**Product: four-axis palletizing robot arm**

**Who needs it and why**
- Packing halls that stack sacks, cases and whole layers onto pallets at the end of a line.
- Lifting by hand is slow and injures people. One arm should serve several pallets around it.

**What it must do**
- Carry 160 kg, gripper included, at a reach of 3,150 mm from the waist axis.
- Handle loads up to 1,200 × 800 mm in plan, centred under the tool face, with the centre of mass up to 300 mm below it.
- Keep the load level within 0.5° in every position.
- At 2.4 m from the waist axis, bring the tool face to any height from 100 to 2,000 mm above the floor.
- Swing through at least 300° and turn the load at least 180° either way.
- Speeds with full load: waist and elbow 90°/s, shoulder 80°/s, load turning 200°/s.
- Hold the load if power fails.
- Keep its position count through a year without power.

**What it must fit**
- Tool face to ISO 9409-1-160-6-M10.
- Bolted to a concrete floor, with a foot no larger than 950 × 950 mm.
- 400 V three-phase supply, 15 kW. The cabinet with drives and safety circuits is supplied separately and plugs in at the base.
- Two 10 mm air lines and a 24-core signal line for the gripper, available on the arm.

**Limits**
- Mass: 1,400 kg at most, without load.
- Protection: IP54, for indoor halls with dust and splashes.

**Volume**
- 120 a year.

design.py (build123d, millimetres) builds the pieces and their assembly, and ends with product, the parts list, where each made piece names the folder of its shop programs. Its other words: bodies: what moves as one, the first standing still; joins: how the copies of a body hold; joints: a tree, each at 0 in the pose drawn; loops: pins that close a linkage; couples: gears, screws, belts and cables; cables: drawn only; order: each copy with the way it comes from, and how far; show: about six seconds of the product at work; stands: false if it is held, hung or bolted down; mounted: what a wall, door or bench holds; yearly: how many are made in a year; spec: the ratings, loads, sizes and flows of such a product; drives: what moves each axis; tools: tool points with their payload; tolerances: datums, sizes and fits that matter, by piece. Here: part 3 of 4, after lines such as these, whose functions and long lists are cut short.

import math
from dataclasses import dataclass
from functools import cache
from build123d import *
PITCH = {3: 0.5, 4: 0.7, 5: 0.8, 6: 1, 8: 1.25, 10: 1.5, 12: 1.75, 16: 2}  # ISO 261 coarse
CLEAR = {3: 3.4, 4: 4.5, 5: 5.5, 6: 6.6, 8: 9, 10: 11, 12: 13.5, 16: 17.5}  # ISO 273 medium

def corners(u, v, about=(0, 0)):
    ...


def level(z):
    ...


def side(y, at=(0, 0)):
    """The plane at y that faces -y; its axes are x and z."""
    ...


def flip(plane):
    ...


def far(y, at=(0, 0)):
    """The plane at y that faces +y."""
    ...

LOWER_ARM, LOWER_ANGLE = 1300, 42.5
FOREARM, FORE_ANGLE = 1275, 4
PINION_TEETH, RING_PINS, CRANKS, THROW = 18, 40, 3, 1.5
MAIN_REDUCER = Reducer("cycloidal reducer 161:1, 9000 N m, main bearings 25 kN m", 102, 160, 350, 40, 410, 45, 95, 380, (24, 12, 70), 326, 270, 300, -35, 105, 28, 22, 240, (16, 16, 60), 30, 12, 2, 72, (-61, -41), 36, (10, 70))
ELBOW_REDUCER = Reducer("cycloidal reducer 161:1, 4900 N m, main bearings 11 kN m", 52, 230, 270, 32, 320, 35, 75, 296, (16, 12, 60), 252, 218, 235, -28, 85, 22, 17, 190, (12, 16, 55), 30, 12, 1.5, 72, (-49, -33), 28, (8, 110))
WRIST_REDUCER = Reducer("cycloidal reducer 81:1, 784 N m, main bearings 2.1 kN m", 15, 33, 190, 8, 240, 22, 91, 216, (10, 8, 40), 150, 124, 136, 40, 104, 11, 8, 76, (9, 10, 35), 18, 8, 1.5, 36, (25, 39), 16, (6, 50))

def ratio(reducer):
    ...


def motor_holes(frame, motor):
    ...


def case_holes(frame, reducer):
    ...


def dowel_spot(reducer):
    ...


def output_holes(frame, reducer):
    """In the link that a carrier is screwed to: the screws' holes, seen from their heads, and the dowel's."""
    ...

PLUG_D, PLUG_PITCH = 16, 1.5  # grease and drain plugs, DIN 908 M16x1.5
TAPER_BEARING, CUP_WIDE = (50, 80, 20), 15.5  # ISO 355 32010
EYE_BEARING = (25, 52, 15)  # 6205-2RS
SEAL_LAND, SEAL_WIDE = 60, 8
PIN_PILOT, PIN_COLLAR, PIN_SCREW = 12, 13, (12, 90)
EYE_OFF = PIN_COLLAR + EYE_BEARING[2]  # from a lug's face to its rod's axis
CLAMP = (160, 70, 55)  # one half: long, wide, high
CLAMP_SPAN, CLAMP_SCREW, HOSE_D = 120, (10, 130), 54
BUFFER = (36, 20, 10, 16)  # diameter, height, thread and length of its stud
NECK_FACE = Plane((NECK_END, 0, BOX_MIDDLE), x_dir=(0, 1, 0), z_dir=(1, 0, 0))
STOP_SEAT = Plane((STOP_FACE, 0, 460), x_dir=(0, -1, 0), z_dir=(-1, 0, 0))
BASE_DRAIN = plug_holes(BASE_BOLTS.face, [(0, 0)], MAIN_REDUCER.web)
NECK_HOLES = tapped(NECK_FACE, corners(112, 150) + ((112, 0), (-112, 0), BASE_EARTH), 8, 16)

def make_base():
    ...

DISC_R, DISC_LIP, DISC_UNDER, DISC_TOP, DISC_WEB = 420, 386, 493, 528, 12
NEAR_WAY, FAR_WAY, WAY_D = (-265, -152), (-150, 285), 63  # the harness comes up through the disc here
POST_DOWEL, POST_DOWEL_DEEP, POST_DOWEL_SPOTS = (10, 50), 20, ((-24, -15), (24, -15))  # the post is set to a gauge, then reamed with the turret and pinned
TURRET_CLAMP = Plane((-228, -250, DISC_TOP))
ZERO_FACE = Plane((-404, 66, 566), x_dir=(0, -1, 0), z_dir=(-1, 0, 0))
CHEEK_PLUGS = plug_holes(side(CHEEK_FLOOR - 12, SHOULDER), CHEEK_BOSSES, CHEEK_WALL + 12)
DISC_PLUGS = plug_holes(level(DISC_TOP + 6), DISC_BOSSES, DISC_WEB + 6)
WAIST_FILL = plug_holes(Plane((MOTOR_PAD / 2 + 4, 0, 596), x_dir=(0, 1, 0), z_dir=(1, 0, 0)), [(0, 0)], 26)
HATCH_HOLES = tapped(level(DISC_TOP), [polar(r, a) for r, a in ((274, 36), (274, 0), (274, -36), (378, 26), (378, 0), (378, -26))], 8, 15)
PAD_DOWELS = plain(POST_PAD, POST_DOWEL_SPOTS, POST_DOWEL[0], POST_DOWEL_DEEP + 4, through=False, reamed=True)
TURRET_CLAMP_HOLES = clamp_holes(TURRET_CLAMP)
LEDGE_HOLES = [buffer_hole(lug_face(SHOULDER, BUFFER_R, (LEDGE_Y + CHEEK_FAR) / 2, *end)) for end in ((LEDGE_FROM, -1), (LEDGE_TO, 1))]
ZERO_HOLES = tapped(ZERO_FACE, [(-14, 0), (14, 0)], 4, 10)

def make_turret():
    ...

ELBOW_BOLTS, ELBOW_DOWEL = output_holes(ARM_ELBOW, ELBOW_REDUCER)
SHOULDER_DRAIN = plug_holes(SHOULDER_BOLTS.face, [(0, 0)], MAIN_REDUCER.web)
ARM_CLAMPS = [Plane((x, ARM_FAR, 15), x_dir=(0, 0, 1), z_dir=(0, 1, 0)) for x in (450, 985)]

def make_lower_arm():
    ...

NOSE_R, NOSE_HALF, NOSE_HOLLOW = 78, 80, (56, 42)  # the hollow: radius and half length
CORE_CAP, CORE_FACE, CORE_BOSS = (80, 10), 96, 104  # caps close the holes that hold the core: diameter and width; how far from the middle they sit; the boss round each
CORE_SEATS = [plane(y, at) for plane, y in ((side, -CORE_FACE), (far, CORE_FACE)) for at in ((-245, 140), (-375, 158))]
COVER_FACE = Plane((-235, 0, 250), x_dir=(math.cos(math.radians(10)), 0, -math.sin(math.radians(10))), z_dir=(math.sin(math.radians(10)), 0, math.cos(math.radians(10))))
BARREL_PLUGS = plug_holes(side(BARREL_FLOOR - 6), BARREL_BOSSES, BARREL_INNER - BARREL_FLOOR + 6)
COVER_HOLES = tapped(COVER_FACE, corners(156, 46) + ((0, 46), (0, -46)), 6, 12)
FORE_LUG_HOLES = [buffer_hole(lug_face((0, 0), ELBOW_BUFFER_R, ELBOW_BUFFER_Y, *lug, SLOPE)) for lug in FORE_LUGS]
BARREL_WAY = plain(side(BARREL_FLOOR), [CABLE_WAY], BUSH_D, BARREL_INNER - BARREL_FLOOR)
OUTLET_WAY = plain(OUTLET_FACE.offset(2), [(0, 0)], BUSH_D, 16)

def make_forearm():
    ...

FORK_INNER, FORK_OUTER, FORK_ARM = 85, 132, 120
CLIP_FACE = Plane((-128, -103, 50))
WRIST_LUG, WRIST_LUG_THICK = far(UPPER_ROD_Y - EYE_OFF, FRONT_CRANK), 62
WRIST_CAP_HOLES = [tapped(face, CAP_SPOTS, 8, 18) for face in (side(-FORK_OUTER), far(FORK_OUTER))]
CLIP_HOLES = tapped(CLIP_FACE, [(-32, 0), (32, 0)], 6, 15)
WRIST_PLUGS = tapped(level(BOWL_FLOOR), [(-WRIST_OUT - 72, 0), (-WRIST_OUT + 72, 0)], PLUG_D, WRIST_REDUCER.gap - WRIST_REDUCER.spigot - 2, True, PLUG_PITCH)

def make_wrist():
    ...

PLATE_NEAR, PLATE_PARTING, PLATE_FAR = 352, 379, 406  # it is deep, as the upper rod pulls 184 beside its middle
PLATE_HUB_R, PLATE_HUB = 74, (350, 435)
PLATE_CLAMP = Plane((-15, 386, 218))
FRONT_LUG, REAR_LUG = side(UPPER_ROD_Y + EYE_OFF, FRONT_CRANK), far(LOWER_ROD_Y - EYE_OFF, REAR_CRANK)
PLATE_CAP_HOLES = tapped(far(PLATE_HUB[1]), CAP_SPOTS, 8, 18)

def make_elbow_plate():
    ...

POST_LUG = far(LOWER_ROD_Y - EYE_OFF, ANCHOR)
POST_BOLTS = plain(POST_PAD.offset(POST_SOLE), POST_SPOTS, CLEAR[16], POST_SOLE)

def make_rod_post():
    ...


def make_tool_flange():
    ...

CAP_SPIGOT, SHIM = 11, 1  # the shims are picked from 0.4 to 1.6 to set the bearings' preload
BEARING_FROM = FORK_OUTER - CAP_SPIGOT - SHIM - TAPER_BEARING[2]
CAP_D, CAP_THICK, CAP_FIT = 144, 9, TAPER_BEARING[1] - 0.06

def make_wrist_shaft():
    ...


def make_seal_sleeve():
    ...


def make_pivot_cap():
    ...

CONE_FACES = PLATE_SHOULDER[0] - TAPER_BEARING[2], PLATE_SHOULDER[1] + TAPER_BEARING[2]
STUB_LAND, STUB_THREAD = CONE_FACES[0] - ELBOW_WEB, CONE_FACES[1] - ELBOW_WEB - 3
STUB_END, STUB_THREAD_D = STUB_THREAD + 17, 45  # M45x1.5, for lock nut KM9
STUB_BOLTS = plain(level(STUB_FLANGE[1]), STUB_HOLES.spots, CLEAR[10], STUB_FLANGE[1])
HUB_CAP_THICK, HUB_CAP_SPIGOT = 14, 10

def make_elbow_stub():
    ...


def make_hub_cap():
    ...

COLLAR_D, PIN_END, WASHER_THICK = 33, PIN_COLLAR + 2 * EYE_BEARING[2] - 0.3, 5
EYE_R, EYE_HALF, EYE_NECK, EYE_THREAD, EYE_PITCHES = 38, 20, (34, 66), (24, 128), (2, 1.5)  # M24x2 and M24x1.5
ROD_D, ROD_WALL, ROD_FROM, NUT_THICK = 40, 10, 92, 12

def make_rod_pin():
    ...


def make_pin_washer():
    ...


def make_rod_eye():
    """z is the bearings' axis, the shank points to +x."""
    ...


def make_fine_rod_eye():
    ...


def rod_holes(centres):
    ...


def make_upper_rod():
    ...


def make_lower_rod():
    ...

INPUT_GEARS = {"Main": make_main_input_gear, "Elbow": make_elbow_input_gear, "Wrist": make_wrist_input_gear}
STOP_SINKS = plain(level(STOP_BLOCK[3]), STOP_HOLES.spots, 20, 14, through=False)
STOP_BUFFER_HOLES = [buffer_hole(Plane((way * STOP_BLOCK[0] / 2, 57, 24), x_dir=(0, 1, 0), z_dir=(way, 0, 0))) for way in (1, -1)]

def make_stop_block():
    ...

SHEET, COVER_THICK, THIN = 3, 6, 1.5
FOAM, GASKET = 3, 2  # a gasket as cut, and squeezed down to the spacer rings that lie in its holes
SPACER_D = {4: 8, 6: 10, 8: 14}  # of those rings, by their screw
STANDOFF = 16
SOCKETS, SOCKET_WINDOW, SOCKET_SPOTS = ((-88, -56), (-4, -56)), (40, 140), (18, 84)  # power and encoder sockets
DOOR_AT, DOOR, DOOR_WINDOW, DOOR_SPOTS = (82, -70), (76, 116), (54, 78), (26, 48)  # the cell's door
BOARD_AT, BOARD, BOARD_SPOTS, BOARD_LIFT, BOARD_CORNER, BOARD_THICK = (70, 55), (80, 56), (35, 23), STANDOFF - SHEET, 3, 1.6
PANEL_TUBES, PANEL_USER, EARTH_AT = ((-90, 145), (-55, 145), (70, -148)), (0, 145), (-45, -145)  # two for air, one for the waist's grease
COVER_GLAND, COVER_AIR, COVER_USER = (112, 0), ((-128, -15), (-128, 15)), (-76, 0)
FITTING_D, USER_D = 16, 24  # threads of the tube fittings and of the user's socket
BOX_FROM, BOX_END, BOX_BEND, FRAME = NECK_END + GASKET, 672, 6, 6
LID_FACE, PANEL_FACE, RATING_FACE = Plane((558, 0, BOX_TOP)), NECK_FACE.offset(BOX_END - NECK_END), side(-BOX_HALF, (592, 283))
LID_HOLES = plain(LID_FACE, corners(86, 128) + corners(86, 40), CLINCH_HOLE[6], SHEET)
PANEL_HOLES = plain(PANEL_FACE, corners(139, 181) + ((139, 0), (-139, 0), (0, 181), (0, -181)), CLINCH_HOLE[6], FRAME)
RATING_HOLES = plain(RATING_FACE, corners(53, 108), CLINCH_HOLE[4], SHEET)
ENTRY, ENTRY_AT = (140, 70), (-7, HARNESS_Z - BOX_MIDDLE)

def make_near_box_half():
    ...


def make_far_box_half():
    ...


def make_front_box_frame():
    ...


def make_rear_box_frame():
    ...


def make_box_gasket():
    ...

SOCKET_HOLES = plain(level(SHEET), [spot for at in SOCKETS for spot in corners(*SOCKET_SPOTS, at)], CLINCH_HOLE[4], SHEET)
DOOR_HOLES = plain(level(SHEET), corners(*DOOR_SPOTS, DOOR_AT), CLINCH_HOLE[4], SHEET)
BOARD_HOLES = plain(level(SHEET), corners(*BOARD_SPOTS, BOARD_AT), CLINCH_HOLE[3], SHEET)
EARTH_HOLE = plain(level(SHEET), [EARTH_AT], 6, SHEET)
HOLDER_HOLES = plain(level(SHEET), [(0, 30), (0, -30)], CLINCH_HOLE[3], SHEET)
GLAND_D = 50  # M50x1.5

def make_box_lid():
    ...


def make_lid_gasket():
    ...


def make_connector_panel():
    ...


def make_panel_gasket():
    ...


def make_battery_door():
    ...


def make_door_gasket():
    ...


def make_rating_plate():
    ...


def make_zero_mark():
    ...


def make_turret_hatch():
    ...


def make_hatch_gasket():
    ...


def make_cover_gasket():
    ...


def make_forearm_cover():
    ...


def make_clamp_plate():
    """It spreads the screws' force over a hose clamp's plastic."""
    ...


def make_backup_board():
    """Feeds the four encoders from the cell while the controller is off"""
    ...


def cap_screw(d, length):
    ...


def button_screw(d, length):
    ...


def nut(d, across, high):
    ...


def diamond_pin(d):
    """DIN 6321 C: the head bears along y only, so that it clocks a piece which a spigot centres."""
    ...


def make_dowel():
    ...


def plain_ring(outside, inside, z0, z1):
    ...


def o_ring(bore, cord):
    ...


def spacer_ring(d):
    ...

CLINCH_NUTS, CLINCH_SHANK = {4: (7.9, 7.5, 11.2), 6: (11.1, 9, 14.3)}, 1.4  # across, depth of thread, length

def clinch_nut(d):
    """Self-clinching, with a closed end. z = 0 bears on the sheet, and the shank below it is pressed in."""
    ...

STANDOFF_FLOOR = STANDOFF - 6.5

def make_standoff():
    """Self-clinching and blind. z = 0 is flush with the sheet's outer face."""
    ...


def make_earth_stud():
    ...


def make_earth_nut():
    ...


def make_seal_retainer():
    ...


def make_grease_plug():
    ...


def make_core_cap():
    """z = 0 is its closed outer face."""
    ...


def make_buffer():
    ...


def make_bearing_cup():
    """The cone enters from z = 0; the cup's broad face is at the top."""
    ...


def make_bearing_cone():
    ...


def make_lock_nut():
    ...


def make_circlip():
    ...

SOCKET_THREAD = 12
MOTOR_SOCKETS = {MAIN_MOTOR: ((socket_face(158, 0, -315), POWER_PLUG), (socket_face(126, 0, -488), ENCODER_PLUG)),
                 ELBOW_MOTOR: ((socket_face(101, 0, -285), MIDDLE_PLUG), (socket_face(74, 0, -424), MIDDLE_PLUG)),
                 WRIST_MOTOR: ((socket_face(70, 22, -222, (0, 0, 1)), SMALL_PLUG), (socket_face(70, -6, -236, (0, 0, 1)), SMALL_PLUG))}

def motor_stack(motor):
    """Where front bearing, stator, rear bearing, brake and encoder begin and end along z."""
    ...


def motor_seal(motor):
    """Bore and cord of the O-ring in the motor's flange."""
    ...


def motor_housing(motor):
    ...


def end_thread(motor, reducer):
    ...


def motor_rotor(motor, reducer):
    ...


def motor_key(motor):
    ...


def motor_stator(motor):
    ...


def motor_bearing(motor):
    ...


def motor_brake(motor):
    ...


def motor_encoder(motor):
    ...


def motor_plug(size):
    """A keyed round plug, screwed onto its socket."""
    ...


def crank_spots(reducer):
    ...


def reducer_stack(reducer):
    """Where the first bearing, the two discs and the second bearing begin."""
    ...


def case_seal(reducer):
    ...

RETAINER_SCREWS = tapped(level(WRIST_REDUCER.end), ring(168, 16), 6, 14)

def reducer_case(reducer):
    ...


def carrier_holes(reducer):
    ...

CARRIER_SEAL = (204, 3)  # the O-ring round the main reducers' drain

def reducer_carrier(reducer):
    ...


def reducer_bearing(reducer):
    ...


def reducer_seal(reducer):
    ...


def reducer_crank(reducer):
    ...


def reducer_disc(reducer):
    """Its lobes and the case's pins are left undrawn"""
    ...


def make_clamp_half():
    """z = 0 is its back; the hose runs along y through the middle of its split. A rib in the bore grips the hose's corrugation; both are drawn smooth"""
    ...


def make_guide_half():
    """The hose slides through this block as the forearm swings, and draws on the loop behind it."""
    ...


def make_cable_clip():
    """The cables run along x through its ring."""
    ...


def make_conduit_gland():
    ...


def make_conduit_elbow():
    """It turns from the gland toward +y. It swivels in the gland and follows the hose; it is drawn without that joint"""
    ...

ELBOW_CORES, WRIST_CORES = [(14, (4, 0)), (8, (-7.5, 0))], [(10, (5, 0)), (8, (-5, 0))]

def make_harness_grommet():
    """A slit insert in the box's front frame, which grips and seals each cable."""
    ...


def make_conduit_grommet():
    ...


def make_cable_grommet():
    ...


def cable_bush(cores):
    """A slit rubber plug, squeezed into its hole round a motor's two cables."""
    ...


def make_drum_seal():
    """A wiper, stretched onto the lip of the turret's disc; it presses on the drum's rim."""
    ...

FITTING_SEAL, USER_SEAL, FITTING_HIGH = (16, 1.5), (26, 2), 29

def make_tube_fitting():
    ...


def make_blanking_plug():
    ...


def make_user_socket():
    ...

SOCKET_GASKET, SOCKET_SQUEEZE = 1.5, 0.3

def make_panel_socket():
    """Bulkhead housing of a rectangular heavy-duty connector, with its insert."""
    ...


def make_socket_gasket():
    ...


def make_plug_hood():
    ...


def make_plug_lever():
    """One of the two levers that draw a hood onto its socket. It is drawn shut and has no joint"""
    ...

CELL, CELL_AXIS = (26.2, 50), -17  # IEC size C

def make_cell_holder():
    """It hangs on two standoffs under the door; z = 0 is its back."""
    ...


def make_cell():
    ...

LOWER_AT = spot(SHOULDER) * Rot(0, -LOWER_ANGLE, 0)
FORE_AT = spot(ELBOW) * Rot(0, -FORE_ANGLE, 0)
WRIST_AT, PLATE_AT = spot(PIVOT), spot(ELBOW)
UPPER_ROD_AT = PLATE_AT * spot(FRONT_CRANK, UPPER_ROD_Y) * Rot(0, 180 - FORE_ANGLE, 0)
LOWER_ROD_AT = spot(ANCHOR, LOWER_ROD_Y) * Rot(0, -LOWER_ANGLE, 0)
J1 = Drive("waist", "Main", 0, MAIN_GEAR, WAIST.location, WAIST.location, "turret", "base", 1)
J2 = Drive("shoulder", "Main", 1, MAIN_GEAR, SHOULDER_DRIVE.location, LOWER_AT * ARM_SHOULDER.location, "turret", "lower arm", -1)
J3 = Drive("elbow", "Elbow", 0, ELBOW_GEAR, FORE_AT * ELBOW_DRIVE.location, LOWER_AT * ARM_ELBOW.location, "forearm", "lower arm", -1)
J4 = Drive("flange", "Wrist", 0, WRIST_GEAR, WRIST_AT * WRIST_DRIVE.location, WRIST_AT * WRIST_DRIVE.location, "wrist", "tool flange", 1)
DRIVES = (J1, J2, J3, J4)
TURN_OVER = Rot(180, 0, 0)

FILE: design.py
def drive_places(drive):
    """Each piece of a drive: its shape's maker and the places of its copies."""
    motor, reducer = drive.gear.motor, drive.gear.reducer
    case, rotor = drive.case_at, drive.carrier_at
    first, disc_a, disc_b, second = reducer_stack(reducer)
    front, _, rear, _, _ = motor_stack(motor)
    (power, power_size), (signal, signal_size) = MOTOR_SOCKETS[motor]
    return {
        "motor housing": (lambda: motor_housing(motor), [case]),
        "motor stator": (lambda: motor_stator(motor), [case]),
        "motor rotor": (lambda: motor_rotor(motor, reducer), [rotor]),
        "motor bearing": (lambda: motor_bearing(motor), [case * Pos(0, 0, z) for z in (front[0], rear[1] - front[1] + front[0])]),
        "motor brake": (lambda: motor_brake(motor), [case]),
        "motor encoder": (lambda: motor_encoder(motor), [case]),
        "motor key": (lambda: motor_key(motor), [rotor]),
        "motor O-ring": (lambda: o_ring(*motor_seal(motor)), [case * Pos(0, 0, -0.4 * motor_seal(motor)[1])]),
        "motor screw": (lambda: cap_screw(*motor.screw), [case * at for at in motor_holes(Plane.XY, motor).places(motor.flange)]),
        "power plug": (lambda: motor_plug(power_size), [case * power.location]),
        "encoder plug": (lambda: motor_plug(signal_size), [case * signal.location]),
        "input gear": (INPUT_GEARS[drive.size], [rotor]),
        "gear screw with thread lock": (lambda: cap_screw(*reducer.end_screw), [rotor * Pos(0, 0, drive.gear.teeth[1])]),
        "reducer case": (lambda: reducer_case(reducer), [drive.case()]),
        "reducer carrier": (lambda: reducer_carrier(reducer), [drive.carrier()]),
        "reducer bearing": (lambda: reducer_bearing(reducer), [drive.case(first), drive.case(second)]),
        "reducer shaft lip seal": (lambda: reducer_seal(reducer), [drive.case()]),
        "reducer crank": (lambda: reducer_crank(reducer), [drive.carrier(0, at) for at in crank_spots(reducer)]),
        "reducer disc": (lambda: reducer_disc(reducer), [drive.carrier(disc_a, (THROW, 0)), drive.carrier(disc_b, (-THROW, 0))]),
        "case O-ring": (lambda: o_ring(*case_seal(reducer)), [drive.case(0.4 * case_seal(reducer)[1])]),
        "case screw": (lambda: cap_screw(*reducer.screws[1:]), [case * at for at in case_holes(Plane.XY, reducer).places(reducer.flange)]),
        "output screw": (lambda: cap_screw(*reducer.out_screws[1:]), [rotor * at for at in output_holes(Plane.XY, reducer)[0].places()]),
        "diamond pin": (lambda: diamond_pin(reducer.dowel), [drive.carrier(reducer.face, dowel_spot(reducer)[0])]),
    }


def fitted(piece, *drives):
    """The copies of one piece in drives of one size."""
    shape = drive_places(drives[0])[piece][0]()
    return [place * shape for drive in drives for place in drive_places(drive)[piece][1]]


def copies(shape, places, on=Location()):
    return [on * place * shape for place in places]


def behind(holes):
    """The places at the back of a sheet's holes, facing away from it."""
    return [at * TURN_OVER for at in holes.places(-holes.depth)]


def on_face(face, spots, lift=0):
    return [face.location * Pos(*at, lift) for at in spots]


FORK_SIDES = [WRIST_AT * face.location for face in (Plane.XZ, far(0))]  # z points outward
STUB_AT = LOWER_AT * ELBOW_BOLTS.face.location
HUB_AT = PLATE_AT * far(0).location
# wrist, front of the elbow plate, post, rear of the elbow plate
LUGS = [WRIST_AT * WRIST_LUG.location, PLATE_AT * FRONT_LUG.location, POST_LUG.location, PLATE_AT * REAR_LUG.location]
LUG_BODIES = ["wrist", "elbow plate", "turret", "elbow plate"]
EYES = [lug * Pos(0, 0, EYE_OFF) * Rot(0, 0, turn) for lug, turn in zip(LUGS, (-FORE_ANGLE, 180 + FORE_ANGLE, -LOWER_ANGLE, 180 - LOWER_ANGLE))]
ROD_NUTS = [eye * Plane.YZ.offset(ROD_FROM - NUT_THICK).location for eye in EYES]
EYE_BEARINGS = [eye * Pos(0, 0, z) for eye in EYES for z in (-EYE_BEARING[2], 0)]
CLAMPS = [TURRET_CLAMP.location, *[LOWER_AT * face.location for face in ARM_CLAMPS], PLATE_AT * PLATE_CLAMP.location]
CLAMP_BODIES = ["turret", "lower arm", "lower arm", "elbow plate"]
HALF_PLACES = [at * half for at in CLAMPS for half in (Location(), Pos(0, 0, 2 * CLAMP[2]) * TURN_OVER)]
PANEL_AT = PANEL_FACE.offset(GASKET).location
DOOR_PLACE = PANEL_AT * Pos(*DOOR_AT, SHEET + GASKET)
BOARD_PLACE = PANEL_AT * Pos(*BOARD_AT, -BOARD_LIFT) * TURN_OVER
SOCKET_PLACES = [PANEL_AT * Pos(*at, SHEET + SOCKET_GASKET) for at in SOCKETS]
COVER_AT = FORE_AT * COVER_FACE.offset(GASKET).location
GLAND_AT = COVER_AT * Pos(*COVER_GLAND, COVER_THICK)
ELBOW_PLACE = GLAND_AT * Rot(0, 0, -16)
HOLDER_PLACE = DOOR_PLACE * Pos(0, 0, SHEET - STANDOFF)
FITTING_PLACES = [*[PANEL_AT * Pos(*at, SHEET) for at in PANEL_TUBES], *[COVER_AT * Pos(*at, COVER_THICK) for at in COVER_AIR], *BASE_DRAIN.places()]
USER_PLACES = [PANEL_AT * Pos(*PANEL_USER, SHEET), COVER_AT * Pos(*COVER_USER, COVER_THICK)]
PLUG_PLACES = [*CHEEK_PLUGS.places(), *DISC_PLUGS.places(), *WAIST_FILL.places(), LOWER_AT * SHOULDER_DRAIN.places()[0],
               *[FORE_AT * at for at in BARREL_PLUGS.places()], *[WRIST_AT * at for at in WRIST_PLUGS.places()]]
PLUG_BODIES = 5 * ["turret"] + ["lower arm"] + 2 * ["forearm"] + 2 * ["wrist"]
BUFFER_PLACES = [STOP_SEAT.location * holes.places()[0] for holes in STOP_BUFFER_HOLES] + [holes.places()[0] for holes in LEDGE_HOLES] + [FORE_AT * holes.places()[0] for holes in FORE_LUG_HOLES]
CLIP_AT = WRIST_AT * CLIP_FACE.location
CORE_PLACES = [FORE_AT * face.location for face in CORE_SEATS]
GROMMET_TURN, BUSH_TURNS = 140, (-165, -90)
BUSH_PLACES = [FORE_AT * at * Rot(0, 0, turn) for at, turn in zip((*BARREL_WAY.places(), *OUTLET_WAY.places(-2)), BUSH_TURNS)]
SQUEEZED = (GASKET - FOAM) / 2  # a gasket is drawn this far into each face

if __name__ == "__main__":
    assembly = Compound(children=[
        Location() * make_base(),  # Base-1
        Location() * make_turret(),  # Turret-1
        LOWER_AT * make_lower_arm(),  # Lower arm-1
        FORE_AT * make_forearm(),  # Forearm-1
        WRIST_AT * make_wrist(),  # Wrist housing-1
        J4.carrier(WRIST_REDUCER.face) * make_tool_flange(),  # Tool flange-1
        *fitted("motor housing", J1, J2),  # Main motor housing
        *fitted("motor stator", J1, J2),  # Main motor stator
        *fitted("motor rotor", J1, J2),  # Main motor rotor
        *fitted("motor bearing", J1, J2),  # Main motor bearing
        *fitted("motor brake", J1, J2),  # Main motor brake
        *fitted("motor encoder", J1, J2),  # Main motor encoder
        *fitted("motor key", J1, J2),  # Main motor key
        *fitted("motor O-ring", J1, J2),  # Main motor O-ring
        *fitted("motor screw", J1, J2),  # Main motor screw
        *fitted("power plug", J1, J2),  # Main power plug
        *fitted("encoder plug", J1, J2),  # Main encoder plug
        *fitted("input gear", J1, J2),  # Main input gear
        *fitted("gear screw with thread lock", J1, J2),  # Main gear screw with thread lock
        *fitted("reducer case", J1, J2),  # Main reducer case
        *fitted("reducer carrier", J1, J2),  # Main reducer carrier
        *fitted("reducer bearing", J1, J2),  # Main reducer bearing
        *fitted("reducer shaft lip seal", J1, J2),  # Main reducer shaft lip seal
        *fitted("reducer crank", J1, J2),  # Main reducer crank
        *fitted("reducer disc", J1, J2),  # Main reducer disc
        *fitted("case O-ring", J1, J2),  # Main case O-ring
        *fitted("case screw", J1, J2),  # Main case screw
        *fitted("output screw", J1, J2),  # Main output screw
        *fitted("diamond pin", J1, J2),  # Main diamond pin
        *fitted("motor housing", J3),  # Elbow motor housing
        *fitted("motor stator", J3),  # Elbow motor stator
        *fitted("motor rotor", J3),  # Elbow motor rotor
        *fitted("motor bearing", J3),  # Elbow motor bearing
        *fitted("motor brake", J3),  # Elbow motor brake
        *fitted("motor encoder", J3),  # Elbow motor encoder
        *fitted("motor key", J3),  # Elbow motor key
        *fitted("motor O-ring", J3),  # Elbow motor O-ring
        *fitted("motor screw", J3),  # Elbow motor screw
        *fitted("power plug", J3),  # Elbow power plug
        *fitted("encoder plug", J3),  # Elbow encoder plug
        *fitted("input gear", J3),  # Elbow input gear
        *fitted("gear screw with thread lock", J3),  # Elbow gear screw with thread lock
        *fitted("reducer case", J3),  # Elbow reducer case
        *fitted("reducer carrier", J3),  # Elbow reducer carrier
        *fitted("reducer bearing", J3),  # Elbow reducer bearing
        *fitted("reducer shaft lip seal", J3),  # Elbow reducer shaft lip seal
        *fitted("reducer crank", J3),  # Elbow reducer crank
        *fitted("reducer disc", J3),  # Elbow reducer disc
        *fitted("case O-ring", J3),  # Elbow case O-ring
        *fitted("case screw", J3),  # Elbow case screw
        *fitted("output screw", J3),  # Elbow output screw
        *fitted("diamond pin", J3),  # Elbow diamond pin
        *fitted("motor housing", J4),  # Wrist motor housing
        *fitted("motor stator", J4),  # Wrist motor stator
        *fitted("motor rotor", J4),  # Wrist motor rotor
        *fitted("motor bearing", J4),  # Wrist motor bearing
        *fitted("motor brake", J4),  # Wrist motor brake
        *fitted("motor encoder", J4),  # Wrist motor encoder
        *fitted("motor key", J4),  # Wrist motor key
        *fitted("motor O-ring", J4),  # Wrist motor O-ring
        *fitted("motor screw", J4),  # Wrist motor screw
        *fitted("power plug", J4),  # Wrist power plug
        *fitted("encoder plug", J4),  # Wrist encoder plug
        *fitted("input gear", J4),  # Wrist input gear
        *fitted("gear screw with thread lock", J4),  # Wrist gear screw with thread lock
        *fitted("reducer case", J4),  # Wrist reducer case
        *fitted("reducer carrier", J4),  # Wrist reducer carrier
        *fitted("reducer bearing", J4),  # Wrist reducer bearing
        *fitted("reducer shaft lip seal", J4),  # Wrist reducer shaft lip seal
        *fitted("reducer crank", J4),  # Wrist reducer crank
        *fitted("reducer disc", J4),  # Wrist reducer disc
        *fitted("case O-ring", J4),  # Wrist case O-ring
        *fitted("case screw", J4),  # Wrist case screw
        *fitted("output screw", J4),  # Wrist output screw
        *fitted("diamond pin", J4),  # Wrist diamond pin
        *copies(o_ring(*CARRIER_SEAL), [drive.carrier(MAIN_REDUCER.face - 0.4 * CARRIER_SEAL[1]) for drive in (J1, J2)]),  # Drain O-ring
        J4.case(WRIST_REDUCER.end) * make_seal_retainer(),  # Seal retainer-1
        *copies(cap_screw(6, 12), RETAINER_SCREWS.places(2), J4.case()),  # Retainer screw
        *copies(make_grease_plug(), PLUG_PLACES),  # Grease plug
        FORK_SIDES[1] * make_wrist_shaft(),  # Wrist shaft-1
        *copies(make_seal_sleeve(), [at * Pos(0, 0, NOSE_HALF) for at in FORK_SIDES]),  # Seal sleeve
        *copies(plain_ring(TAPER_BEARING[1], SEAL_LAND, 0, SEAL_WIDE), [*[at * Pos(0, 0, FORK_INNER + 2) for at in FORK_SIDES], HUB_AT * Pos(0, 0, PLATE_HUB[0] + 1)]),  # Pivot lip seal
        *copies(make_bearing_cone(), TAPER_PLACES := [*[at * Pos(0, 0, BEARING_FROM) for at in FORK_SIDES], HUB_AT * Pos(0, 0, CONE_FACES[0]), HUB_AT * Pos(0, 0, CONE_FACES[1]) * TURN_OVER]),  # Bearing cone
        *copies(make_bearing_cup(), TAPER_PLACES),  # Bearing cup
        *copies(plain_ring(CAP_FIT, 63, 0, SHIM), [at * Pos(0, 0, BEARING_FROM + TAPER_BEARING[2]) for at in FORK_SIDES]),  # Bearing shim
        *copies(make_pivot_cap(), [at * Pos(0, 0, FORK_OUTER) for at in FORK_SIDES]),  # Pivot cap
        *copies(button_screw(8, 25), [at for holes in WRIST_CAP_HOLES for at in holes.places(CAP_THICK)], WRIST_AT),  # Pivot cap screw
        STUB_AT * make_elbow_stub(),  # Elbow stub-1
        *copies(cap_screw(10, 35), STUB_BOLTS.places(), STUB_AT),  # Stub screw
        PLATE_AT * make_elbow_plate(),  # Elbow plate-1
        HUB_AT * Pos(0, 0, CONE_FACES[1]) * make_lock_nut(),  # Bearing lock nut-1
        HUB_AT * Pos(0, 0, PLATE_HUB[1]) * make_hub_cap(),  # Hub cap-1
        *copies(button_screw(8, 30), PLATE_CAP_HOLES.places(HUB_CAP_THICK), PLATE_AT),  # Hub cap screw
        Location() * make_rod_post(),  # Rod post-1
        *copies(cap_screw(16, 55), POST_BOLTS.places()),  # Post screw
        *copies(make_dowel(), PAD_DOWELS.places(-POST_DOWEL_DEEP)),  # Post dowel
        UPPER_ROD_AT * make_upper_rod(),  # Upper rod-1
        LOWER_ROD_AT * make_lower_rod(),  # Lower rod-1
        *copies(make_rod_eye(), EYES[1:3]),  # Rod eye
        *copies(make_fine_rod_eye(), EYES[::3]),  # Fine rod eye
        *copies(nut(EYE_THREAD[0], 36, NUT_THICK), ROD_NUTS[1:3]),  # Rod nut
        *copies(nut(EYE_THREAD[0], 36, NUT_THICK), ROD_NUTS[::3]),  # Fine rod nut
        *copies(plain_ring(EYE_BEARING[1], 33.7, 0, EYE_BEARING[2]), EYE_BEARINGS),  # Eye bearing outer ring
        *copies(plain_ring(33.6, EYE_BEARING[0], 0, EYE_BEARING[2]), EYE_BEARINGS),  # Eye bearing inner ring
        *copies(make_circlip(), [eye * Pos(0, 0, EYE_BEARING[2]) for eye in EYES]),  # Circlip
        *copies(make_rod_pin(), LUGS),  # Rod pin
        *copies(make_pin_washer(), [lug * Pos(0, 0, EYE_OFF + EYE_BEARING[2]) for lug in LUGS]),  # Pin washer
        *copies(cap_screw(*PIN_SCREW), [lug * Pos(0, 0, EYE_OFF + EYE_BEARING[2] + WASHER_THICK) for lug in LUGS]),  # Pin screw with thread lock
        STOP_SEAT.location * make_stop_block(),  # Stop block-1
        *copies(cap_screw(12, 50), STOP_SINKS.places(-STOP_SINKS.depth), STOP_SEAT.location),  # Stop screw
        *copies(make_buffer(), BUFFER_PLACES),  # Buffer
        ZERO_FACE.location * make_zero_mark(),  # Zero mark-1
        RATING_FACE.location * make_rating_plate(),  # Rating plate-1

        *copies(button_screw(4, 8), ZERO_HOLES.places(THIN) + RATING_HOLES.places(THIN)),  # Plate screw
        level(DISC_TOP + SQUEEZED).location * make_hatch_gasket(),  # Hatch gasket-1
        *copies(spacer_ring(8), HATCH_HOLES.places()),  # Hatch spacer
        level(DISC_TOP + GASKET).location * make_turret_hatch(),  # Turret hatch-1
        *copies(cap_screw(8, 16), HATCH_HOLES.places(GASKET + SHEET)),  # Hatch screw with thread lock
        Location() * make_drum_seal(),  # Drum seal-1
        Pos(*FAR_WAY, DISC_TOP) * make_conduit_grommet(),  # Conduit grommet-1
        Pos(*NEAR_WAY, DISC_TOP) * Rot(0, 0, GROMMET_TURN) * make_cable_grommet(),  # Cable grommet-1
        BUSH_PLACES[0] * cable_bush(ELBOW_CORES),  # Elbow cable bush-1
        BUSH_PLACES[1] * cable_bush(WRIST_CORES),  # Wrist cable bush-1
        *copies(make_clamp_half(), HALF_PLACES[:-2]),  # Hose clamp half
        *copies(make_guide_half(), HALF_PLACES[-2:]),  # Hose guide half
        *copies(make_clamp_plate(), [at * Pos(0, 0, 2 * CLAMP[2]) for at in CLAMPS]),  # Clamp plate
        *copies(cap_screw(*CLAMP_SCREW), [at * Pos(*hole, 2 * CLAMP[2] + SHEET) for at in CLAMPS for hole in TURRET_CLAMP_HOLES.spots]),  # Clamp screw with thread lock
        *copies(make_core_cap(), CORE_PLACES),  # Core cap
        FORE_AT * COVER_FACE.offset(SQUEEZED).location * make_cover_gasket(),  # Cover gasket-1
        *copies(spacer_ring(6), COVER_HOLES.places(), FORE_AT),  # Cover spacer
        COVER_AT * make_forearm_cover(),  # Forearm cover-1
        *copies(cap_screw(6, 18), COVER_HOLES.places(GASKET + COVER_THICK), FORE_AT),  # Cover screw
        GLAND_AT * make_conduit_gland(),  # Conduit gland-1
        ELBOW_PLACE * make_conduit_elbow(),  # Conduit elbow-1
        GLAND_AT * Pos(0, 0, -COVER_THICK - 7) * nut(GLAND_D, 58, 7),  # Gland nut-1
        *copies(make_tube_fitting(), FITTING_PLACES),  # Tube fitting
        *copies(o_ring(*FITTING_SEAL), [at * Pos(0, 0, 0.4 * FITTING_SEAL[1]) for at in FITTING_PLACES]),  # Fitting O-ring
        *copies(nut(FITTING_D, 24, 8), [at * Pos(0, 0, -8 - thick) for at, thick in zip(FITTING_PLACES, 3 * [SHEET] + 2 * [COVER_THICK])]),  # Fitting nut
        FITTING_PLACES[2] * Pos(0, 0, FITTING_HIGH) * make_blanking_plug(),  # Drain plug-1
        *copies(make_user_socket(), USER_PLACES),  # User socket
        *copies(o_ring(*USER_SEAL), [at * Pos(0, 0, 0.4 * USER_SEAL[1]) for at in USER_PLACES]),  # User socket O-ring
        *copies(nut(USER_D, 30, 6), [at * Pos(0, 0, -6 - thick) for at, thick in zip(USER_PLACES, (SHEET, COVER_THICK))]),  # User socket nut
        CLIP_AT * make_cable_clip(),  # Cable clip-1
        *copies(cap_screw(6, 25), CLIP_HOLES.places(12), WRIST_AT),  # Clip screw with thread lock
        NECK_FACE.offset(SQUEEZED).location * make_box_gasket(),  # Box gasket-1
        *copies(spacer_ring(8), NECK_HOLES.places()),  # Neck spacer
        Location() * make_near_box_half(),  # Near box half-1
        Location() * make_far_box_half(),  # Far box half-1
        NECK_FACE.offset(GASKET).location * make_front_box_frame(),  # Front box frame-1
        PANEL_FACE.offset(-FRAME).location * make_rear_box_frame(),  # Rear box frame-1
        NECK_FACE.location * Pos(*ENTRY_AT, GASKET) * make_harness_grommet(),  # Harness grommet-1
        *copies(cap_screw(8, 20), NECK_HOLES.places(GASKET + FRAME)[:-1]),  # Neck screw
        NECK_HOLES.places(GASKET + FRAME)[-1] * cap_screw(8, 20),  # Earth screw-1
        *copies(clinch_nut(6), behind(LID_HOLES) + behind(PANEL_HOLES)),  # Box clinch nut
        *copies(spacer_ring(6), LID_HOLES.places() + PANEL_HOLES.places()),  # Box spacer
        LID_FACE.offset(SQUEEZED).location * make_lid_gasket(),  # Lid gasket-1
        LID_FACE.offset(GASKET).location * make_box_lid(),  # Box lid-1
        *copies(cap_screw(6, 14), LID_HOLES.places(GASKET + SHEET)),  # Lid screw
        PANEL_FACE.offset(SQUEEZED).location * make_panel_gasket(),  # Panel gasket-1
        PANEL_AT * make_connector_panel(),  # Connector panel-1
        *copies(cap_screw(6, 16), PANEL_HOLES.places(GASKET + SHEET)),  # Panel screw
        *copies(clinch_nut(4), [PANEL_AT * at for at in behind(SOCKET_HOLES) + behind(DOOR_HOLES)] + behind(RATING_HOLES)),  # Small clinch nut
        *copies(make_socket_gasket(), [at * Pos(0, 0, -SOCKET_GASKET - SOCKET_SQUEEZE / 2) for at in SOCKET_PLACES]),  # Socket gasket
        *copies(make_panel_socket(), SOCKET_PLACES),  # Panel socket
        *copies(cap_screw(4, 14), SOCKET_HOLES.places(5 + SOCKET_GASKET), PANEL_AT),  # Socket screw
        *copies(make_plug_hood(), SOCKET_PLACES),  # Plug hood
        *copies(make_plug_lever(), [at * Rot(0, 0, turn) for at in SOCKET_PLACES for turn in (0, 180)]),  # Plug lever
        PANEL_AT * EARTH_HOLE.places()[0] * TURN_OVER * make_earth_stud(),  # Earth stud-1
        PANEL_AT * behind(EARTH_HOLE)[0] * make_earth_nut(),  # Earth nut-1
        *copies(make_standoff(), [on * at * TURN_OVER for on, holes in ((PANEL_AT, BOARD_HOLES), (DOOR_PLACE, HOLDER_HOLES)) for at in holes.places()]),  # Standoff
        BOARD_PLACE * make_backup_board(),  # Backup board-1
        *copies(cap_screw(3, 6), on_face(level(BOARD_THICK), corners(*BOARD_SPOTS)), BOARD_PLACE),  # Board screw
        DOOR_PLACE * Pos(0, 0, SQUEEZED - GASKET) * make_door_gasket(),  # Door gasket-1
        *copies(spacer_ring(4), DOOR_HOLES.places(), PANEL_AT),  # Door spacer
        DOOR_PLACE * make_battery_door(),  # Battery door-1
        *copies(button_screw(4, 12), DOOR_HOLES.places(SHEET + GASKET), PANEL_AT),  # Door screw
        HOLDER_PLACE * make_cell_holder(),  # Cell holder-1
        *copies(cap_screw(3, 8), on_face(flip(level(-3)), HOLDER_HOLES.spots), HOLDER_PLACE),  # Holder screw
        HOLDER_PLACE * side(CELL[1] / 2, (0, CELL_AXIS)).location * make_cell(),  # Backup cell-1
    ])

# ================================================================ the product

WHITE, BLACK, BRIGHT = "#f2f2f0 paint", "#1c1c1e paint", "zinc steel"
IRON, ALLOY, SHAFT_STEEL, SHEET_STEEL = "cast iron", "aluminium A356", "alloy steel 42CrMo4", "steel DC01"


def many(piece, first, last=None):
    """many("Pin", 3): Pin-1 to Pin-3; many("Pin", 2, 3): Pin-2 and Pin-3."""
    return [f"{piece}-{k}" for k in (range(first, last + 1) if last else range(1, first + 1))]


def made(name, material, finish, **more):
    return {name: {"folder": name.lower().replace(" ", "_"), "material": material, "finish": finish, **more}}


def screw(d, length, standard="ISO4762", **more):
    return {"bought": f"{standard} M{d}x{length}", **more}


def thread(male, d, pitch, start, end, on=Plane.XY):
    return {"male": male, "d": d, "pitch": pitch, "from": list(on.offset(start).origin), "to": list(on.offset(end).origin)}


def unit(name, grams, finish="steel", material="steel", **more):
    return {"bought": name, "grams": round(grams), "finish": finish, "material": material, **more}


def seal(name):
    return {"bought": name, "material": "rubber NBR", "finish": "black rubber"}


def closed_nut(d):
    return unit(f"self-clinching nut M{d} with closed end", d - 2, BRIGHT, threads=[thread(False, d, PITCH[d], -CLINCH_SHANK, CLINCH_NUTS[d][1] - CLINCH_SHANK)])


def spacer(d):
    return {"bought": f"spacer washer {SPACER_D[d]}x{CLEAR[d]}x{GASKET}", "material": "steel", "finish": BRIGHT}


def drive_pieces(drive):
    motor, reducer = drive.gear.motor, drive.gear.reducer
    case, carrier, bearing, crank, disc = (0.56, 0.24, 0.025, 0.018, 0.046) if reducer is WRIST_REDUCER else (0.22, 0.39, 0.045, 0.032, 0.1)  # shares of its mass
    in_motor = lambda share, *look, **more: unit(motor.name, 1000 * motor.kilos * share, *look, **more)
    in_reducer = lambda share, *look, **more: unit(reducer.name, 1000 * reducer.kilos * share, *look, **more)
    plugs = [unit(f"keyed round {kind} plug M{size[1]}", size[0] ** 2 / 12, BLACK, "aluminium", threads=[thread(False, size[1], 1.5, 0, SOCKET_THREAD + 1)]) for kind, (_, size) in zip(("power", "encoder"), MOTOR_SOCKETS[motor])]
    pieces = {
        "motor housing": in_motor(0.26, BLACK, "aluminium", threads=[thread(True, size[1], 1.5, 0, SOCKET_THREAD, face) for face, size in MOTOR_SOCKETS[motor]]),
        "motor stator": in_motor(0.38, "copper"),
        "motor rotor": in_motor(0.24, threads=end_thread(motor, reducer).threads()),
        "motor bearing": in_motor(0.01),
        "motor brake": in_motor(0.09, "blackened steel"),
        "motor encoder": in_motor(0.01, "dark grey plastic", "PA6"),
        "motor key": {"bought": "parallel key DIN 6885 B {}x{}x{}".format(*motor.key), "material": "steel C45", "finish": "steel"},
        "motor O-ring": seal("ORING {}x{}".format(*motor_seal(motor))),
        "motor screw": screw(*motor.screw, finish=BRIGHT),
        "power plug": plugs[0],
        "encoder plug": plugs[1],
        "input gear": {"folder": f"{drive.size.lower()}_input_gear", "material": "case-hardening steel 16MnCr5", "finish": "steel"},
        "gear screw with thread lock": screw(*reducer.end_screw),
        "reducer case": in_reducer(case, "#d8d8d6 paint", threads=RETAINER_SCREWS.threads() if reducer is WRIST_REDUCER else []),
        "reducer carrier": in_reducer(carrier, threads=carrier_holes(reducer).threads()),
        "reducer bearing": in_reducer(bearing),
        "reducer shaft lip seal": in_reducer(0.004, "black rubber", "rubber NBR"),
        "reducer crank": in_reducer(crank, "steel", "case-hardening steel 16MnCr5"),
        "reducer disc": in_reducer(disc, "steel", "bearing steel 100Cr6"),
        "case O-ring": seal("ORING {}x{}".format(*case_seal(reducer))),
        "case screw": screw(*reducer.screws[1:], finish=BRIGHT),
        "output screw": screw(*reducer.out_screws[1:]),
        "diamond pin": {"bought": f"diamond locating pin DIN 6321 C {reducer.dowel}", "material": "tool steel O1", "finish": "steel"},
    }
    return {f"{drive.size} {name}": piece for name, piece in pieces.items()}


CONNECTOR, TAPER_NAME = "heavy-duty rectangular connector, 500 V 35 A, with hood and levers", "tapered roller bearing 32010"
PIECES = {
    **made("Base", IRON, WHITE),
    **made("Turret", "ductile iron", WHITE),
    **made("Lower arm", "ductile iron", WHITE),
    **made("Forearm", ALLOY, WHITE),
    **made("Wrist housing", ALLOY, WHITE),
    **made("Elbow plate", ALLOY, "#dfe5ea paint"),
    **made("Rod post", ALLOY, "#dfe5ea paint"),
    **made("Tool flange", "steel C45", "blackened steel"),
    **made("Wrist shaft", SHAFT_STEEL, "steel"),
    **made("Seal sleeve", "steel C45", "steel"),
    **made("Pivot cap", "aluminium 6061-T6", WHITE),
    **made("Elbow stub", SHAFT_STEEL, "blackened steel", threads=[thread(True, STUB_THREAD_D, 1.5, STUB_THREAD - 2, STUB_END)]),
    **made("Hub cap", "aluminium 6061-T6", BLACK),
    **made("Upper rod", "mild steel S235", BRIGHT, threads=[t for holes in rod_holes(FOREARM) for t in holes.threads()]),
    **made("Lower rod", "mild steel S235", BRIGHT, threads=[t for holes in rod_holes(LOWER_ARM) for t in holes.threads()]),
    **made("Rod eye", "steel C45", BRIGHT, threads=[thread(True, EYE_THREAD[0], EYE_PITCHES[0], EYE_NECK[1] + 6, EYE_THREAD[1], Plane.YZ)]),
    **made("Fine rod eye", "steel C45", BRIGHT, threads=[thread(True, EYE_THREAD[0], EYE_PITCHES[1], EYE_NECK[1] + 6, EYE_THREAD[1], Plane.YZ)]),
    **made("Rod pin", SHAFT_STEEL, "blackened steel"),
    **made("Pin washer", "steel C45", BRIGHT),
    **made("Stop block", "steel C45", WHITE),
    **made("Zero mark", "stainless steel 304", "stainless steel"),
    **made("Rating plate", "stainless steel 304", "#e9e9e9 paint"),
    **made("Turret hatch", SHEET_STEEL, "#9a9a9a paint"),
    **made("Forearm cover", "aluminium 5052-H32", WHITE),
    **made("Near box half", SHEET_STEEL, WHITE),
    **made("Far box half", SHEET_STEEL, WHITE),
    **made("Front box frame", "mild steel S235", WHITE),
    **made("Rear box frame", "mild steel S235", WHITE),
    **made("Clamp plate", SHEET_STEEL, BLACK),
    **made("Box lid", SHEET_STEEL, BLACK),
    **made("Connector panel", SHEET_STEEL, BRIGHT),
    **made("Battery door", SHEET_STEEL, BRIGHT),
    # the gaskets' foam is closed-cell EPDM sponge
    **made("Box gasket", "foam", "black rubber"),
    **made("Lid gasket", "foam", "black rubber"),
    **made("Panel gasket", "foam", "black rubber"),
    **made("Door gasket", "foam", "black rubber"),
    **made("Hatch gasket", "foam", "black rubber"),
    **made("Cover gasket", "foam", "black rubber"),
    **made("Backup board", "FR4", "green plastic"),
    **drive_pieces(J1), **drive_pieces(J3), **drive_pieces(J4),
    "Seal retainer": unit(WRIST_REDUCER.name, 180),
    "Retainer screw": screw(6, 12, finish="blackened steel"),
    "Drain O-ring": seal("ORING {}x{}".format(*CARRIER_SEAL)),
    "Grease plug": unit("screw plug DIN 908 M16x1.5, coated with thread sealant", 22, BRIGHT, threads=[thread(True, PLUG_D, PLUG_PITCH, 0, -12)]),
    "Pivot lip seal": seal("shaft seal DIN 3760 60x80x8"),
    "Bearing shim": {"bought": "shim ring DIN 988 63x80x1", "material": "steel", "finish": "steel"},
    "Bearing cone": unit(TAPER_NAME, 240),
    "Bearing cup": unit(TAPER_NAME, 130),
    "Bearing lock nut": unit("lock nut DIN 981 KM9, self-locking", 120, threads=[thread(False, STUB_THREAD_D, 1.5, 0, 10)]),
    # each is a 6205-2RS, sealed and greased for life
    "Eye bearing outer ring": {"bought": "BEARING 6205"},
    "Eye bearing inner ring": {"bought": "BEARING 6205"},
    "Post dowel": {"bought": "ISO2338 {}x{}".format(*POST_DOWEL)},
    "Circlip": {"bought": "circlip DIN 472 52x2", "material": "spring steel", "finish": "blackened steel", "flexible": True},
    "Rod nut": {"bought": "ISO4035 M24x2", "finish": BRIGHT},
    "Fine rod nut": {"bought": "ISO4035 M24x1.5", "finish": BRIGHT},
    "Buffer": unit("polyurethane buffer 36x20 with stud M10", 45, "#c9c9c4 plastic", "TPU", threads=[thread(True, BUFFER[2], PITCH[BUFFER[2]], 0, -BUFFER[3])]),
    "Hose clamp half": unit("half of a block clamp for 54 mm conduit", 300, "black plastic", "PP"),
    "Hose guide half": unit("half of a block guide for 54 mm conduit, with a smooth, flared bore", 300, "black plastic", "PP"),
    "Drum seal": seal("wiper profile, cut and joined to a ring of 770"),
    "Core cap": seal("rubber-covered end cap {}x{}".format(*CORE_CAP)),
    "Conduit grommet": seal("conduit grommet 54 for a 63 hole"),
    "Cable grommet": seal("slit cable grommet 2x18 + 2x8 for a 63 hole"),
    "Harness grommet": seal("slit cable entry insert for 12 cables, for a window of 140x70"),
    "Elbow cable bush": seal("slit sealing insert 14 + 8 for a 28 hole"),
    "Wrist cable bush": seal("slit sealing insert 10 + 8 for a 28 hole"),
    "Conduit gland": unit("conduit gland M50x1.5", 420, "#ececec paint", "aluminium", threads=[thread(True, GLAND_D, 1.5, 0, -16)]),
    "Conduit elbow": unit("push-in swivel elbow for conduit 54", 150, "black plastic", "PA6"),
    "Gland nut": unit("gland lock nut M50x1.5", 45, "nickel", "brass", threads=[thread(False, GLAND_D, 1.5, 0, 7)]),
    "Tube fitting": unit("bulkhead push-in fitting M16x1.5 for 10 mm tube", 35, "nickel", "brass", threads=[thread(True, FITTING_D, 1.5, 0, -14)]),
    "Fitting O-ring": seal("ORING {}x{}".format(*FITTING_SEAL)),
    "Fitting nut": {"bought": "ISO4035 M16x1.5"},
    "Drain plug": unit("push-in blanking plug 10 mm", 3, "black plastic", "PA6"),
    "User socket O-ring": seal("ORING {}x{}".format(*USER_SEAL)),
    "User socket": unit("round signal socket M24x1.5, 24 poles, with cap", 60, "#ececec paint", "aluminium", threads=[thread(True, USER_D, 1.5, 0, -16)]),
    "User socket nut": unit("gland lock nut M24x1.5", 14, "nickel", "brass", threads=[thread(False, USER_D, 1.5, 0, 6)]),
    "Cable clip": unit("cable guide clip 38", 60, "black plastic", "PA6"),
    "Socket gasket": seal("flange gasket of the heavy-duty connector"),
    "Panel socket": unit(CONNECTOR, 420, "#3a3a3c paint", "aluminium"),
    "Plug hood": unit(CONNECTOR, 650, "#77787a paint", "aluminium"),
    "Plug lever": unit(CONNECTOR, 45, BRIGHT),
    "Box clinch nut": closed_nut(6), "Small clinch nut": closed_nut(4),
    "Standoff": unit("self-clinching blind standoff M3x16", 2.5, BRIGHT, threads=[thread(False, 3, PITCH[3], STANDOFF, STANDOFF_FLOOR)]),
    "Neck spacer": spacer(8), "Box spacer": spacer(6), "Door spacer": spacer(4), "Hatch spacer": spacer(8), "Cover spacer": spacer(6),
    "Earth stud": {"bought": "STUD M6x16"}, "Earth nut": {"bought": "ISO7040 M6"},
    "Cell holder": unit("holder for one C cell, with lead and plug", 15, "black plastic", "PP"),
    "Backup cell": unit("primary lithium cell ER26500 3.6 V 8.5 Ah", 55),
    "Pivot cap screw": screw(8, 25, "ISO7380", finish=BRIGHT), "Hub cap screw": screw(8, 30, "ISO7380", finish=BRIGHT), "Plate screw": screw(4, 8, "ISO7380"), "Door screw": screw(4, 12, "ISO7380"),
    "Stub screw": screw(10, 35), "Post screw": screw(16, 55), "Pin screw with thread lock": screw(*PIN_SCREW, finish=BRIGHT), "Stop screw": screw(12, 50, finish=BRIGHT), "Hatch screw with thread lock": screw(8, 16, finish=BRIGHT),
    "Clamp screw with thread lock": screw(*CLAMP_SCREW, finish=BRIGHT), "Cover screw": screw(6, 18, finish=BRIGHT), "Clip screw with thread lock": screw(6, 25), "Socket screw": screw(4, 14),
    "Lid screw": screw(6, 14, finish=BRIGHT), "Panel screw": screw(6, 16, finish=BRIGHT), "Neck screw": screw(8, 20), "Earth screw": screw(8, 20, finish=BRIGHT), "Board screw": screw(3, 6), "Holder screw": screw(3, 8),
}

# ---------------------------------------------------------------- bodies, joints and gearing

BUSHES = ["Elbow cable bush-1", "Wrist cable bush-1"]
HALVES = many("Hose clamp half", 6) + many("Hose guide half", 2)
EYE_COPIES, NUT_COPIES = ([f"Fine rod {piece}-1", f"Rod {piece}-1", f"Rod {piece}-2", f"Fine rod {piece}-2"] for piece in ("eye", "nut"))
BODIES = {
    "base": ["Base-1", "Drain O-ring-1"],
    "turret": ["Turret-1", "Rod post-1", *many("Post screw", 4), *many("Post dowel", 2), *many("Buffer", 3, 4), "Zero mark-1", *many("Plate screw", 2), "Hatch gasket-1", *many("Hatch spacer", 6), "Turret hatch-1", *many("Hatch screw with thread lock", 6), "Conduit grommet-1", "Cable grommet-1", "Drum seal-1"],
    "lower arm": ["Lower arm-1", "Drain O-ring-2", "Elbow stub-1", *many("Stub screw", 6), *many("Bearing cone", 3, 4), "Bearing lock nut-1"],
    "forearm": ["Forearm-1", "Wrist shaft-1", *many("Seal sleeve", 2), *many("Bearing cone", 2), "Cover gasket-1", *many("Cover spacer", 6), "Forearm cover-1", *many("Cover screw", 6), "Conduit gland-1", "Conduit elbow-1", "Gland nut-1",
                *many("Tube fitting", 4, 5), *many("Fitting O-ring", 4, 5), *many("Fitting nut", 4, 5), "User socket-2", "User socket O-ring-2", "User socket nut-2", *many("Buffer", 5, 6), *BUSHES, *many("Core cap", 4)],
    "wrist": ["Wrist housing-1", *many("Pivot lip seal", 2), *many("Bearing cup", 2), *many("Bearing shim", 2), *many("Pivot cap", 2), *many("Pivot cap screw", 8), "Seal retainer-1", *many("Retainer screw", 16), "Cable clip-1",
              *many("Clip screw with thread lock", 2)],
    "tool flange": ["Tool flange-1"],
    "elbow plate": ["Elbow plate-1", "Pivot lip seal-3", *many("Bearing cup", 3, 4), "Hub cap-1", *many("Hub cap screw", 4)],
    "upper rod": ["Upper rod-1", *EYE_COPIES[:2], *NUT_COPIES[:2], *many("Circlip", 2), *many("Eye bearing outer ring", 4)],
    "lower rod": ["Lower rod-1", *EYE_COPIES[2:], *NUT_COPIES[2:], *many("Circlip", 3, 4), *many("Eye bearing outer ring", 5, 8)],
}
for k, body in enumerate(LUG_BODIES, 1):
    BODIES[body] += [f"Rod pin-{k}", f"Pin washer-{k}", f"Pin screw with thread lock-{k}", *many("Eye bearing inner ring", 2 * k - 1, 2 * k)]
for k, body in enumerate(CLAMP_BODIES, 1):
    BODIES[body] += HALVES[2 * k - 2 : 2 * k] + [f"Clamp plate-{k}"] + many("Clamp screw with thread lock", 2 * k - 1, 2 * k)
for k, body in enumerate(PLUG_BODIES, 1):
    BODIES[body].append(f"Grease plug-{k}")


def every(drive, *pieces):
    return [name for piece in pieces for name in drive.names(piece, len(drive_places(drive)[piece][1]))]


def point(place):
    return [round(v, 3) for v in place.position]


def way(place, along=(0, 0, 1)):
    return [round(v, 6) for v in (place * Pos(*along)).position - place.position]


def hinge(name, on, moves, place, **more):
    return {"name": name, "type": "hinge", "on": on, "moves": moves, "at": point(place), "axis": way(place), **more}


MOTOR_UNIT = ("motor housing", "motor stator", "motor rotor", "motor bearing", "motor brake", "motor encoder")
REDUCER_UNIT = ("reducer case", "reducer carrier", "reducer bearing", "reducer shaft lip seal", "reducer crank", "reducer disc")
WAIST_RANGE = 165
ELBOW_ANGLE = LOWER_ANGLE - FORE_ANGLE  # between the arms, as drawn
# shoulder and elbow limit each other: the controller keeps the forearm between 15 degrees above the level and 88 below it.
JOINTS = [
    hinge("waist", "base", "turret", J1.carrier(MAIN_REDUCER.flange) * TURN_OVER, range=[-WAIST_RANGE, WAIST_RANGE]),
    hinge("shoulder", "turret", "lower arm", J2.carrier(MAIN_REDUCER.flange) * TURN_OVER, range=[-1, 175 - LOWER_ANGLE], after={"elbow": 28}),  # 48.5 back to 85 forward
    hinge("elbow", "lower arm", "forearm", J3.carrier(ELBOW_REDUCER.flange), range=[30 - ELBOW_ANGLE, 150 - ELBOW_ANGLE], after={"shoulder": 82}),
    hinge("wrist pivot", "forearm", "wrist", FORK_SIDES[1]),
    hinge("flange", "wrist", "tool flange", J4.carrier(WRIST_REDUCER.end), range=[-360, 360]),
    hinge("plate pivot", "lower arm", "elbow plate", HUB_AT * Pos(0, 0, PLATE_PARTING)),
    hinge("upper rod pivot", "elbow plate", "upper rod", EYES[1]),
    hinge("lower rod pivot", "turret", "lower rod", EYES[2]),
]
COUPLES = []
for drive in DRIVES:
    reducer, rotor = drive.gear.reducer, f"{drive.joint} rotor"
    BODIES[drive.case_body] += every(drive, "motor housing", "motor stator", "motor bearing", "motor brake", "motor encoder", "motor O-ring", "motor screw", "power plug", "encoder plug",
                                     "reducer case", "reducer bearing", "reducer shaft lip seal", "case O-ring", "case screw")
    BODIES[drive.carrier_body] += every(drive, "reducer carrier", "output screw", "diamond pin")
    BODIES[rotor] = every(drive, "motor rotor", "motor key", "input gear", "gear screw with thread lock")
    cranks, discs = every(drive, "reducer crank"), every(drive, "reducer disc")
    for k, (crank, at) in enumerate(zip(cranks, crank_spots(reducer)), 1):
        BODIES[f"{drive.joint} crank {k}"] = [crank]
        JOINTS.append(hinge(f"{drive.joint} crank {k}", drive.carrier_body, f"{drive.joint} crank {k}", drive.carrier(reducer.start, at)))
    for k, (disc, at) in enumerate(zip(discs, drive_places(drive)["reducer disc"][1]), 1):
        body = f"{drive.joint} disc {k}"
        BODIES[body] = [disc]
        JOINTS.append(hinge(body, f"{drive.joint} crank 1", body, at * Pos(*crank_spots(reducer)[0])))
        COUPLES.append({"follows": body, "drive": drive.joint, "ratio": RING_PINS * drive.sense, "between": [disc, drive.name("reducer case")], "unit": True})
    COUPLES += [{"follows": f"{drive.joint} crank {k}", "drive": f"{drive.joint} disc 1", "ratio": -1, "between": [crank, discs[0]], "unit": True} for k, crank in enumerate(cranks, 1)]
    JOINTS.append(hinge(rotor, drive.case_body, rotor, drive.case_at))
    COUPLES.append({"follows": rotor, "drive": f"{drive.joint} crank 1", "ratio": -ratio(reducer) / RING_PINS, "between": [drive.name("input gear"), cranks[0]]})

BOX_HALVES, BOX_FRAMES = ["Near box half-1", "Far box half-1"], ["Front box frame-1", "Rear box frame-1"]
BOX_NUTS = {half: [name for name, (_, y) in zip(many("Box clinch nut", 8), LID_HOLES.spots) if y * sign > 0] for half, sign in zip(BOX_HALVES, (-1, 1))} | {BOX_FRAMES[1]: many("Box clinch nut", 9, 16)}
# the pivot bearings' rings are a light push fit; they are drawn at the size of their seats, with no join
JOINS = [[*BOX_HALVES, "weld"], *[[half, frame, "weld"] for half in BOX_HALVES for frame in BOX_FRAMES],
         ["Wrist shaft-1", "Forearm-1", "press"], ["Pivot lip seal-3", "Elbow plate-1", "press"], ["Drum seal-1", "Turret-1", "press"],
         ["Conduit elbow-1", "Conduit gland-1", "press"], ["Drain plug-1", "Tube fitting-3", "press"],  # both are pushed in and held by claws
         ["Harness grommet-1", BOX_FRAMES[0], "snap"],
         # self-clinching: the sheet flows into a groove under a knurl
         *[[name, holder, "press"] for holder, names in BOX_NUTS.items() for name in names],
         *[[name, "Connector panel-1", "press"] for name in (*many("Small clinch nut", 12), *many("Standoff", 4), "Earth stud-1")],
         *[[name, BOX_HALVES[0], "press"] for name in many("Small clinch nut", 13, 16)],
         *[[name, "Battery door-1", "press"] for name in many("Standoff", 5, 6)],
         *[[name, "Turret-1", "snap"] for name in ("Conduit grommet-1", "Cable grommet-1")],
         *[[name, "Forearm-1", "press"] for name in (*BUSHES, *many("Core cap", 4))],
         *[[name, "Wrist housing-1", "press"] for name in many("Pivot lip seal", 2)],
         *[[f"Circlip-{k}", eye, "snap"] for k, eye in enumerate(EYE_COPIES, 1)],
         ["Backup cell-1", "Cell holder-1", "snap"],
         *[[name, "Turret-1", "press"] for name in many("Post dowel", 2)],
         *[[drive.name("diamond pin"), drive.name("reducer carrier"), "press"] for drive in DRIVES]]

# ---------------------------------------------------------------- order of assembly


def put(names, place, travel, along=(0, 0, 1)):
    """The copies come in against the z of that place."""
    return {"put": [names] if isinstance(names, str) else names, "from": way(place, along), "travel": travel}


def group(name, first, *steps):
    return {"group": name, "steps": [{"put": [first] if isinstance(first, str) else first}, *steps]}


BACK, UPWARD, FAR_SIDE, NEAR_SIDE = (0, 0, -1), Location(), far(0).location, side(0).location


def reducer_steps(drive):
    at = drive.case_at
    return [put(drive.name("case O-ring"), at, 260), put(every(drive, *REDUCER_UNIT), at, 260), put(every(drive, "case screw"), at, 130), put(drive.name("diamond pin"), at, 40)]


def motor_steps(drive):
    at, name = drive.case_at, f"{drive.joint} motor"
    return [group(name, every(drive, *MOTOR_UNIT), put(drive.name("motor key"), drive.carrier_at, 30, (1, 0, 0)), put(drive.name("input gear"), at, 120), put(drive.name("gear screw with thread lock"), at, 130), put(drive.name("motor O-ring"), at, 240)),
            put(f"@{name}", at, 260, BACK), put(every(drive, "motor screw"), at, 70, BACK)]


def plug_steps(drive):
    places = {drive.name(piece): drive_places(drive)[piece][1][0] for piece in ("power plug", "encoder plug")}
    return [{"put": [name], "path": [way(at, (0, 0, 16)), way(drive.case_at, (150, 0, 0))]} for name, at in places.items()]


def rod_steps(name, tube_copy, *ends):
    steps = []
    for k in ends:
        eye = EYES[k - 1]
        steps += [group(f"eye {k}", EYE_COPIES[k - 1], *[put([f"Eye bearing outer ring-{n}", f"Eye bearing inner ring-{n}"], eye, 50) for n in (2 * k - 1, 2 * k)], put(f"Circlip-{k}", eye, 15), put(NUT_COPIES[k - 1], eye, 60, (1, 0, 0))),
                  put(f"@eye {k}", eye, 50, (-1, 0, 0))]
    return group(name, tube_copy, *steps)


def pin_steps(k):
    return [put(f"Pin washer-{k}", LUGS[k - 1], 20), put(f"Pin screw with thread lock-{k}", LUGS[k - 1], 100)]


def clamp_steps(k):
    at = CLAMPS[k - 1]
    return [put(HALVES[2 * k - 2], at, 40), put(HALVES[2 * k - 1], at, 30), put(f"Clamp plate-{k}", at, 10), put(many("Clamp screw with thread lock", 2 * k - 1, 2 * k), at, 135)]


ORDER = [
    {"put": ["Base-1"]},
    group("turret", "Turret-1", *reducer_steps(J1), put("Drain O-ring-1", J1.case_at, 20), put(["Conduit grommet-1", "Cable grommet-1"], UPWARD, 30), put("Drum seal-1", UPWARD, 120, BACK)),
    put("@turret", UPWARD, 160),
    put(every(J1, "output screw"), J1.case_at, 70), put("Fitting O-ring-6", J1.case_at, 10), put("Tube fitting-6", J1.case_at, 20),  # from below, with the base on a stand
    *[put(f"Grease plug-{k}", PLUG_PLACES[k - 1], 20) for k in range(1, 6)],
    *motor_steps(J1),
    *reducer_steps(J2), put("Drain O-ring-2", FAR_SIDE, 20),
    *[put(f"Buffer-{k}", BUFFER_PLACES[k - 1], 20) for k in (3, 4)],
    put("Lower arm-1", FAR_SIDE, 320), put(every(J2, "output screw"), FAR_SIDE, 170), put("Grease plug-6", FAR_SIDE, 120),
    *motor_steps(J2),
    group("forearm", "Forearm-1", *reducer_steps(J3), put(many("Grease plug", 7, 8), NEAR_SIDE, 20), *[put(f"Buffer-{k}", BUFFER_PLACES[k - 1], 20) for k in (5, 6)],
          *[put(name, at, 35) for name, at in zip(BUSHES, BUSH_PLACES)], *[put(f"Core cap-{k}", at, 40) for k, at in enumerate(CORE_PLACES, 1)]),
    put("@forearm", NEAR_SIDE, 120), put(every(J3, "output screw"), FAR_SIDE, 190),
    *motor_steps(J3),
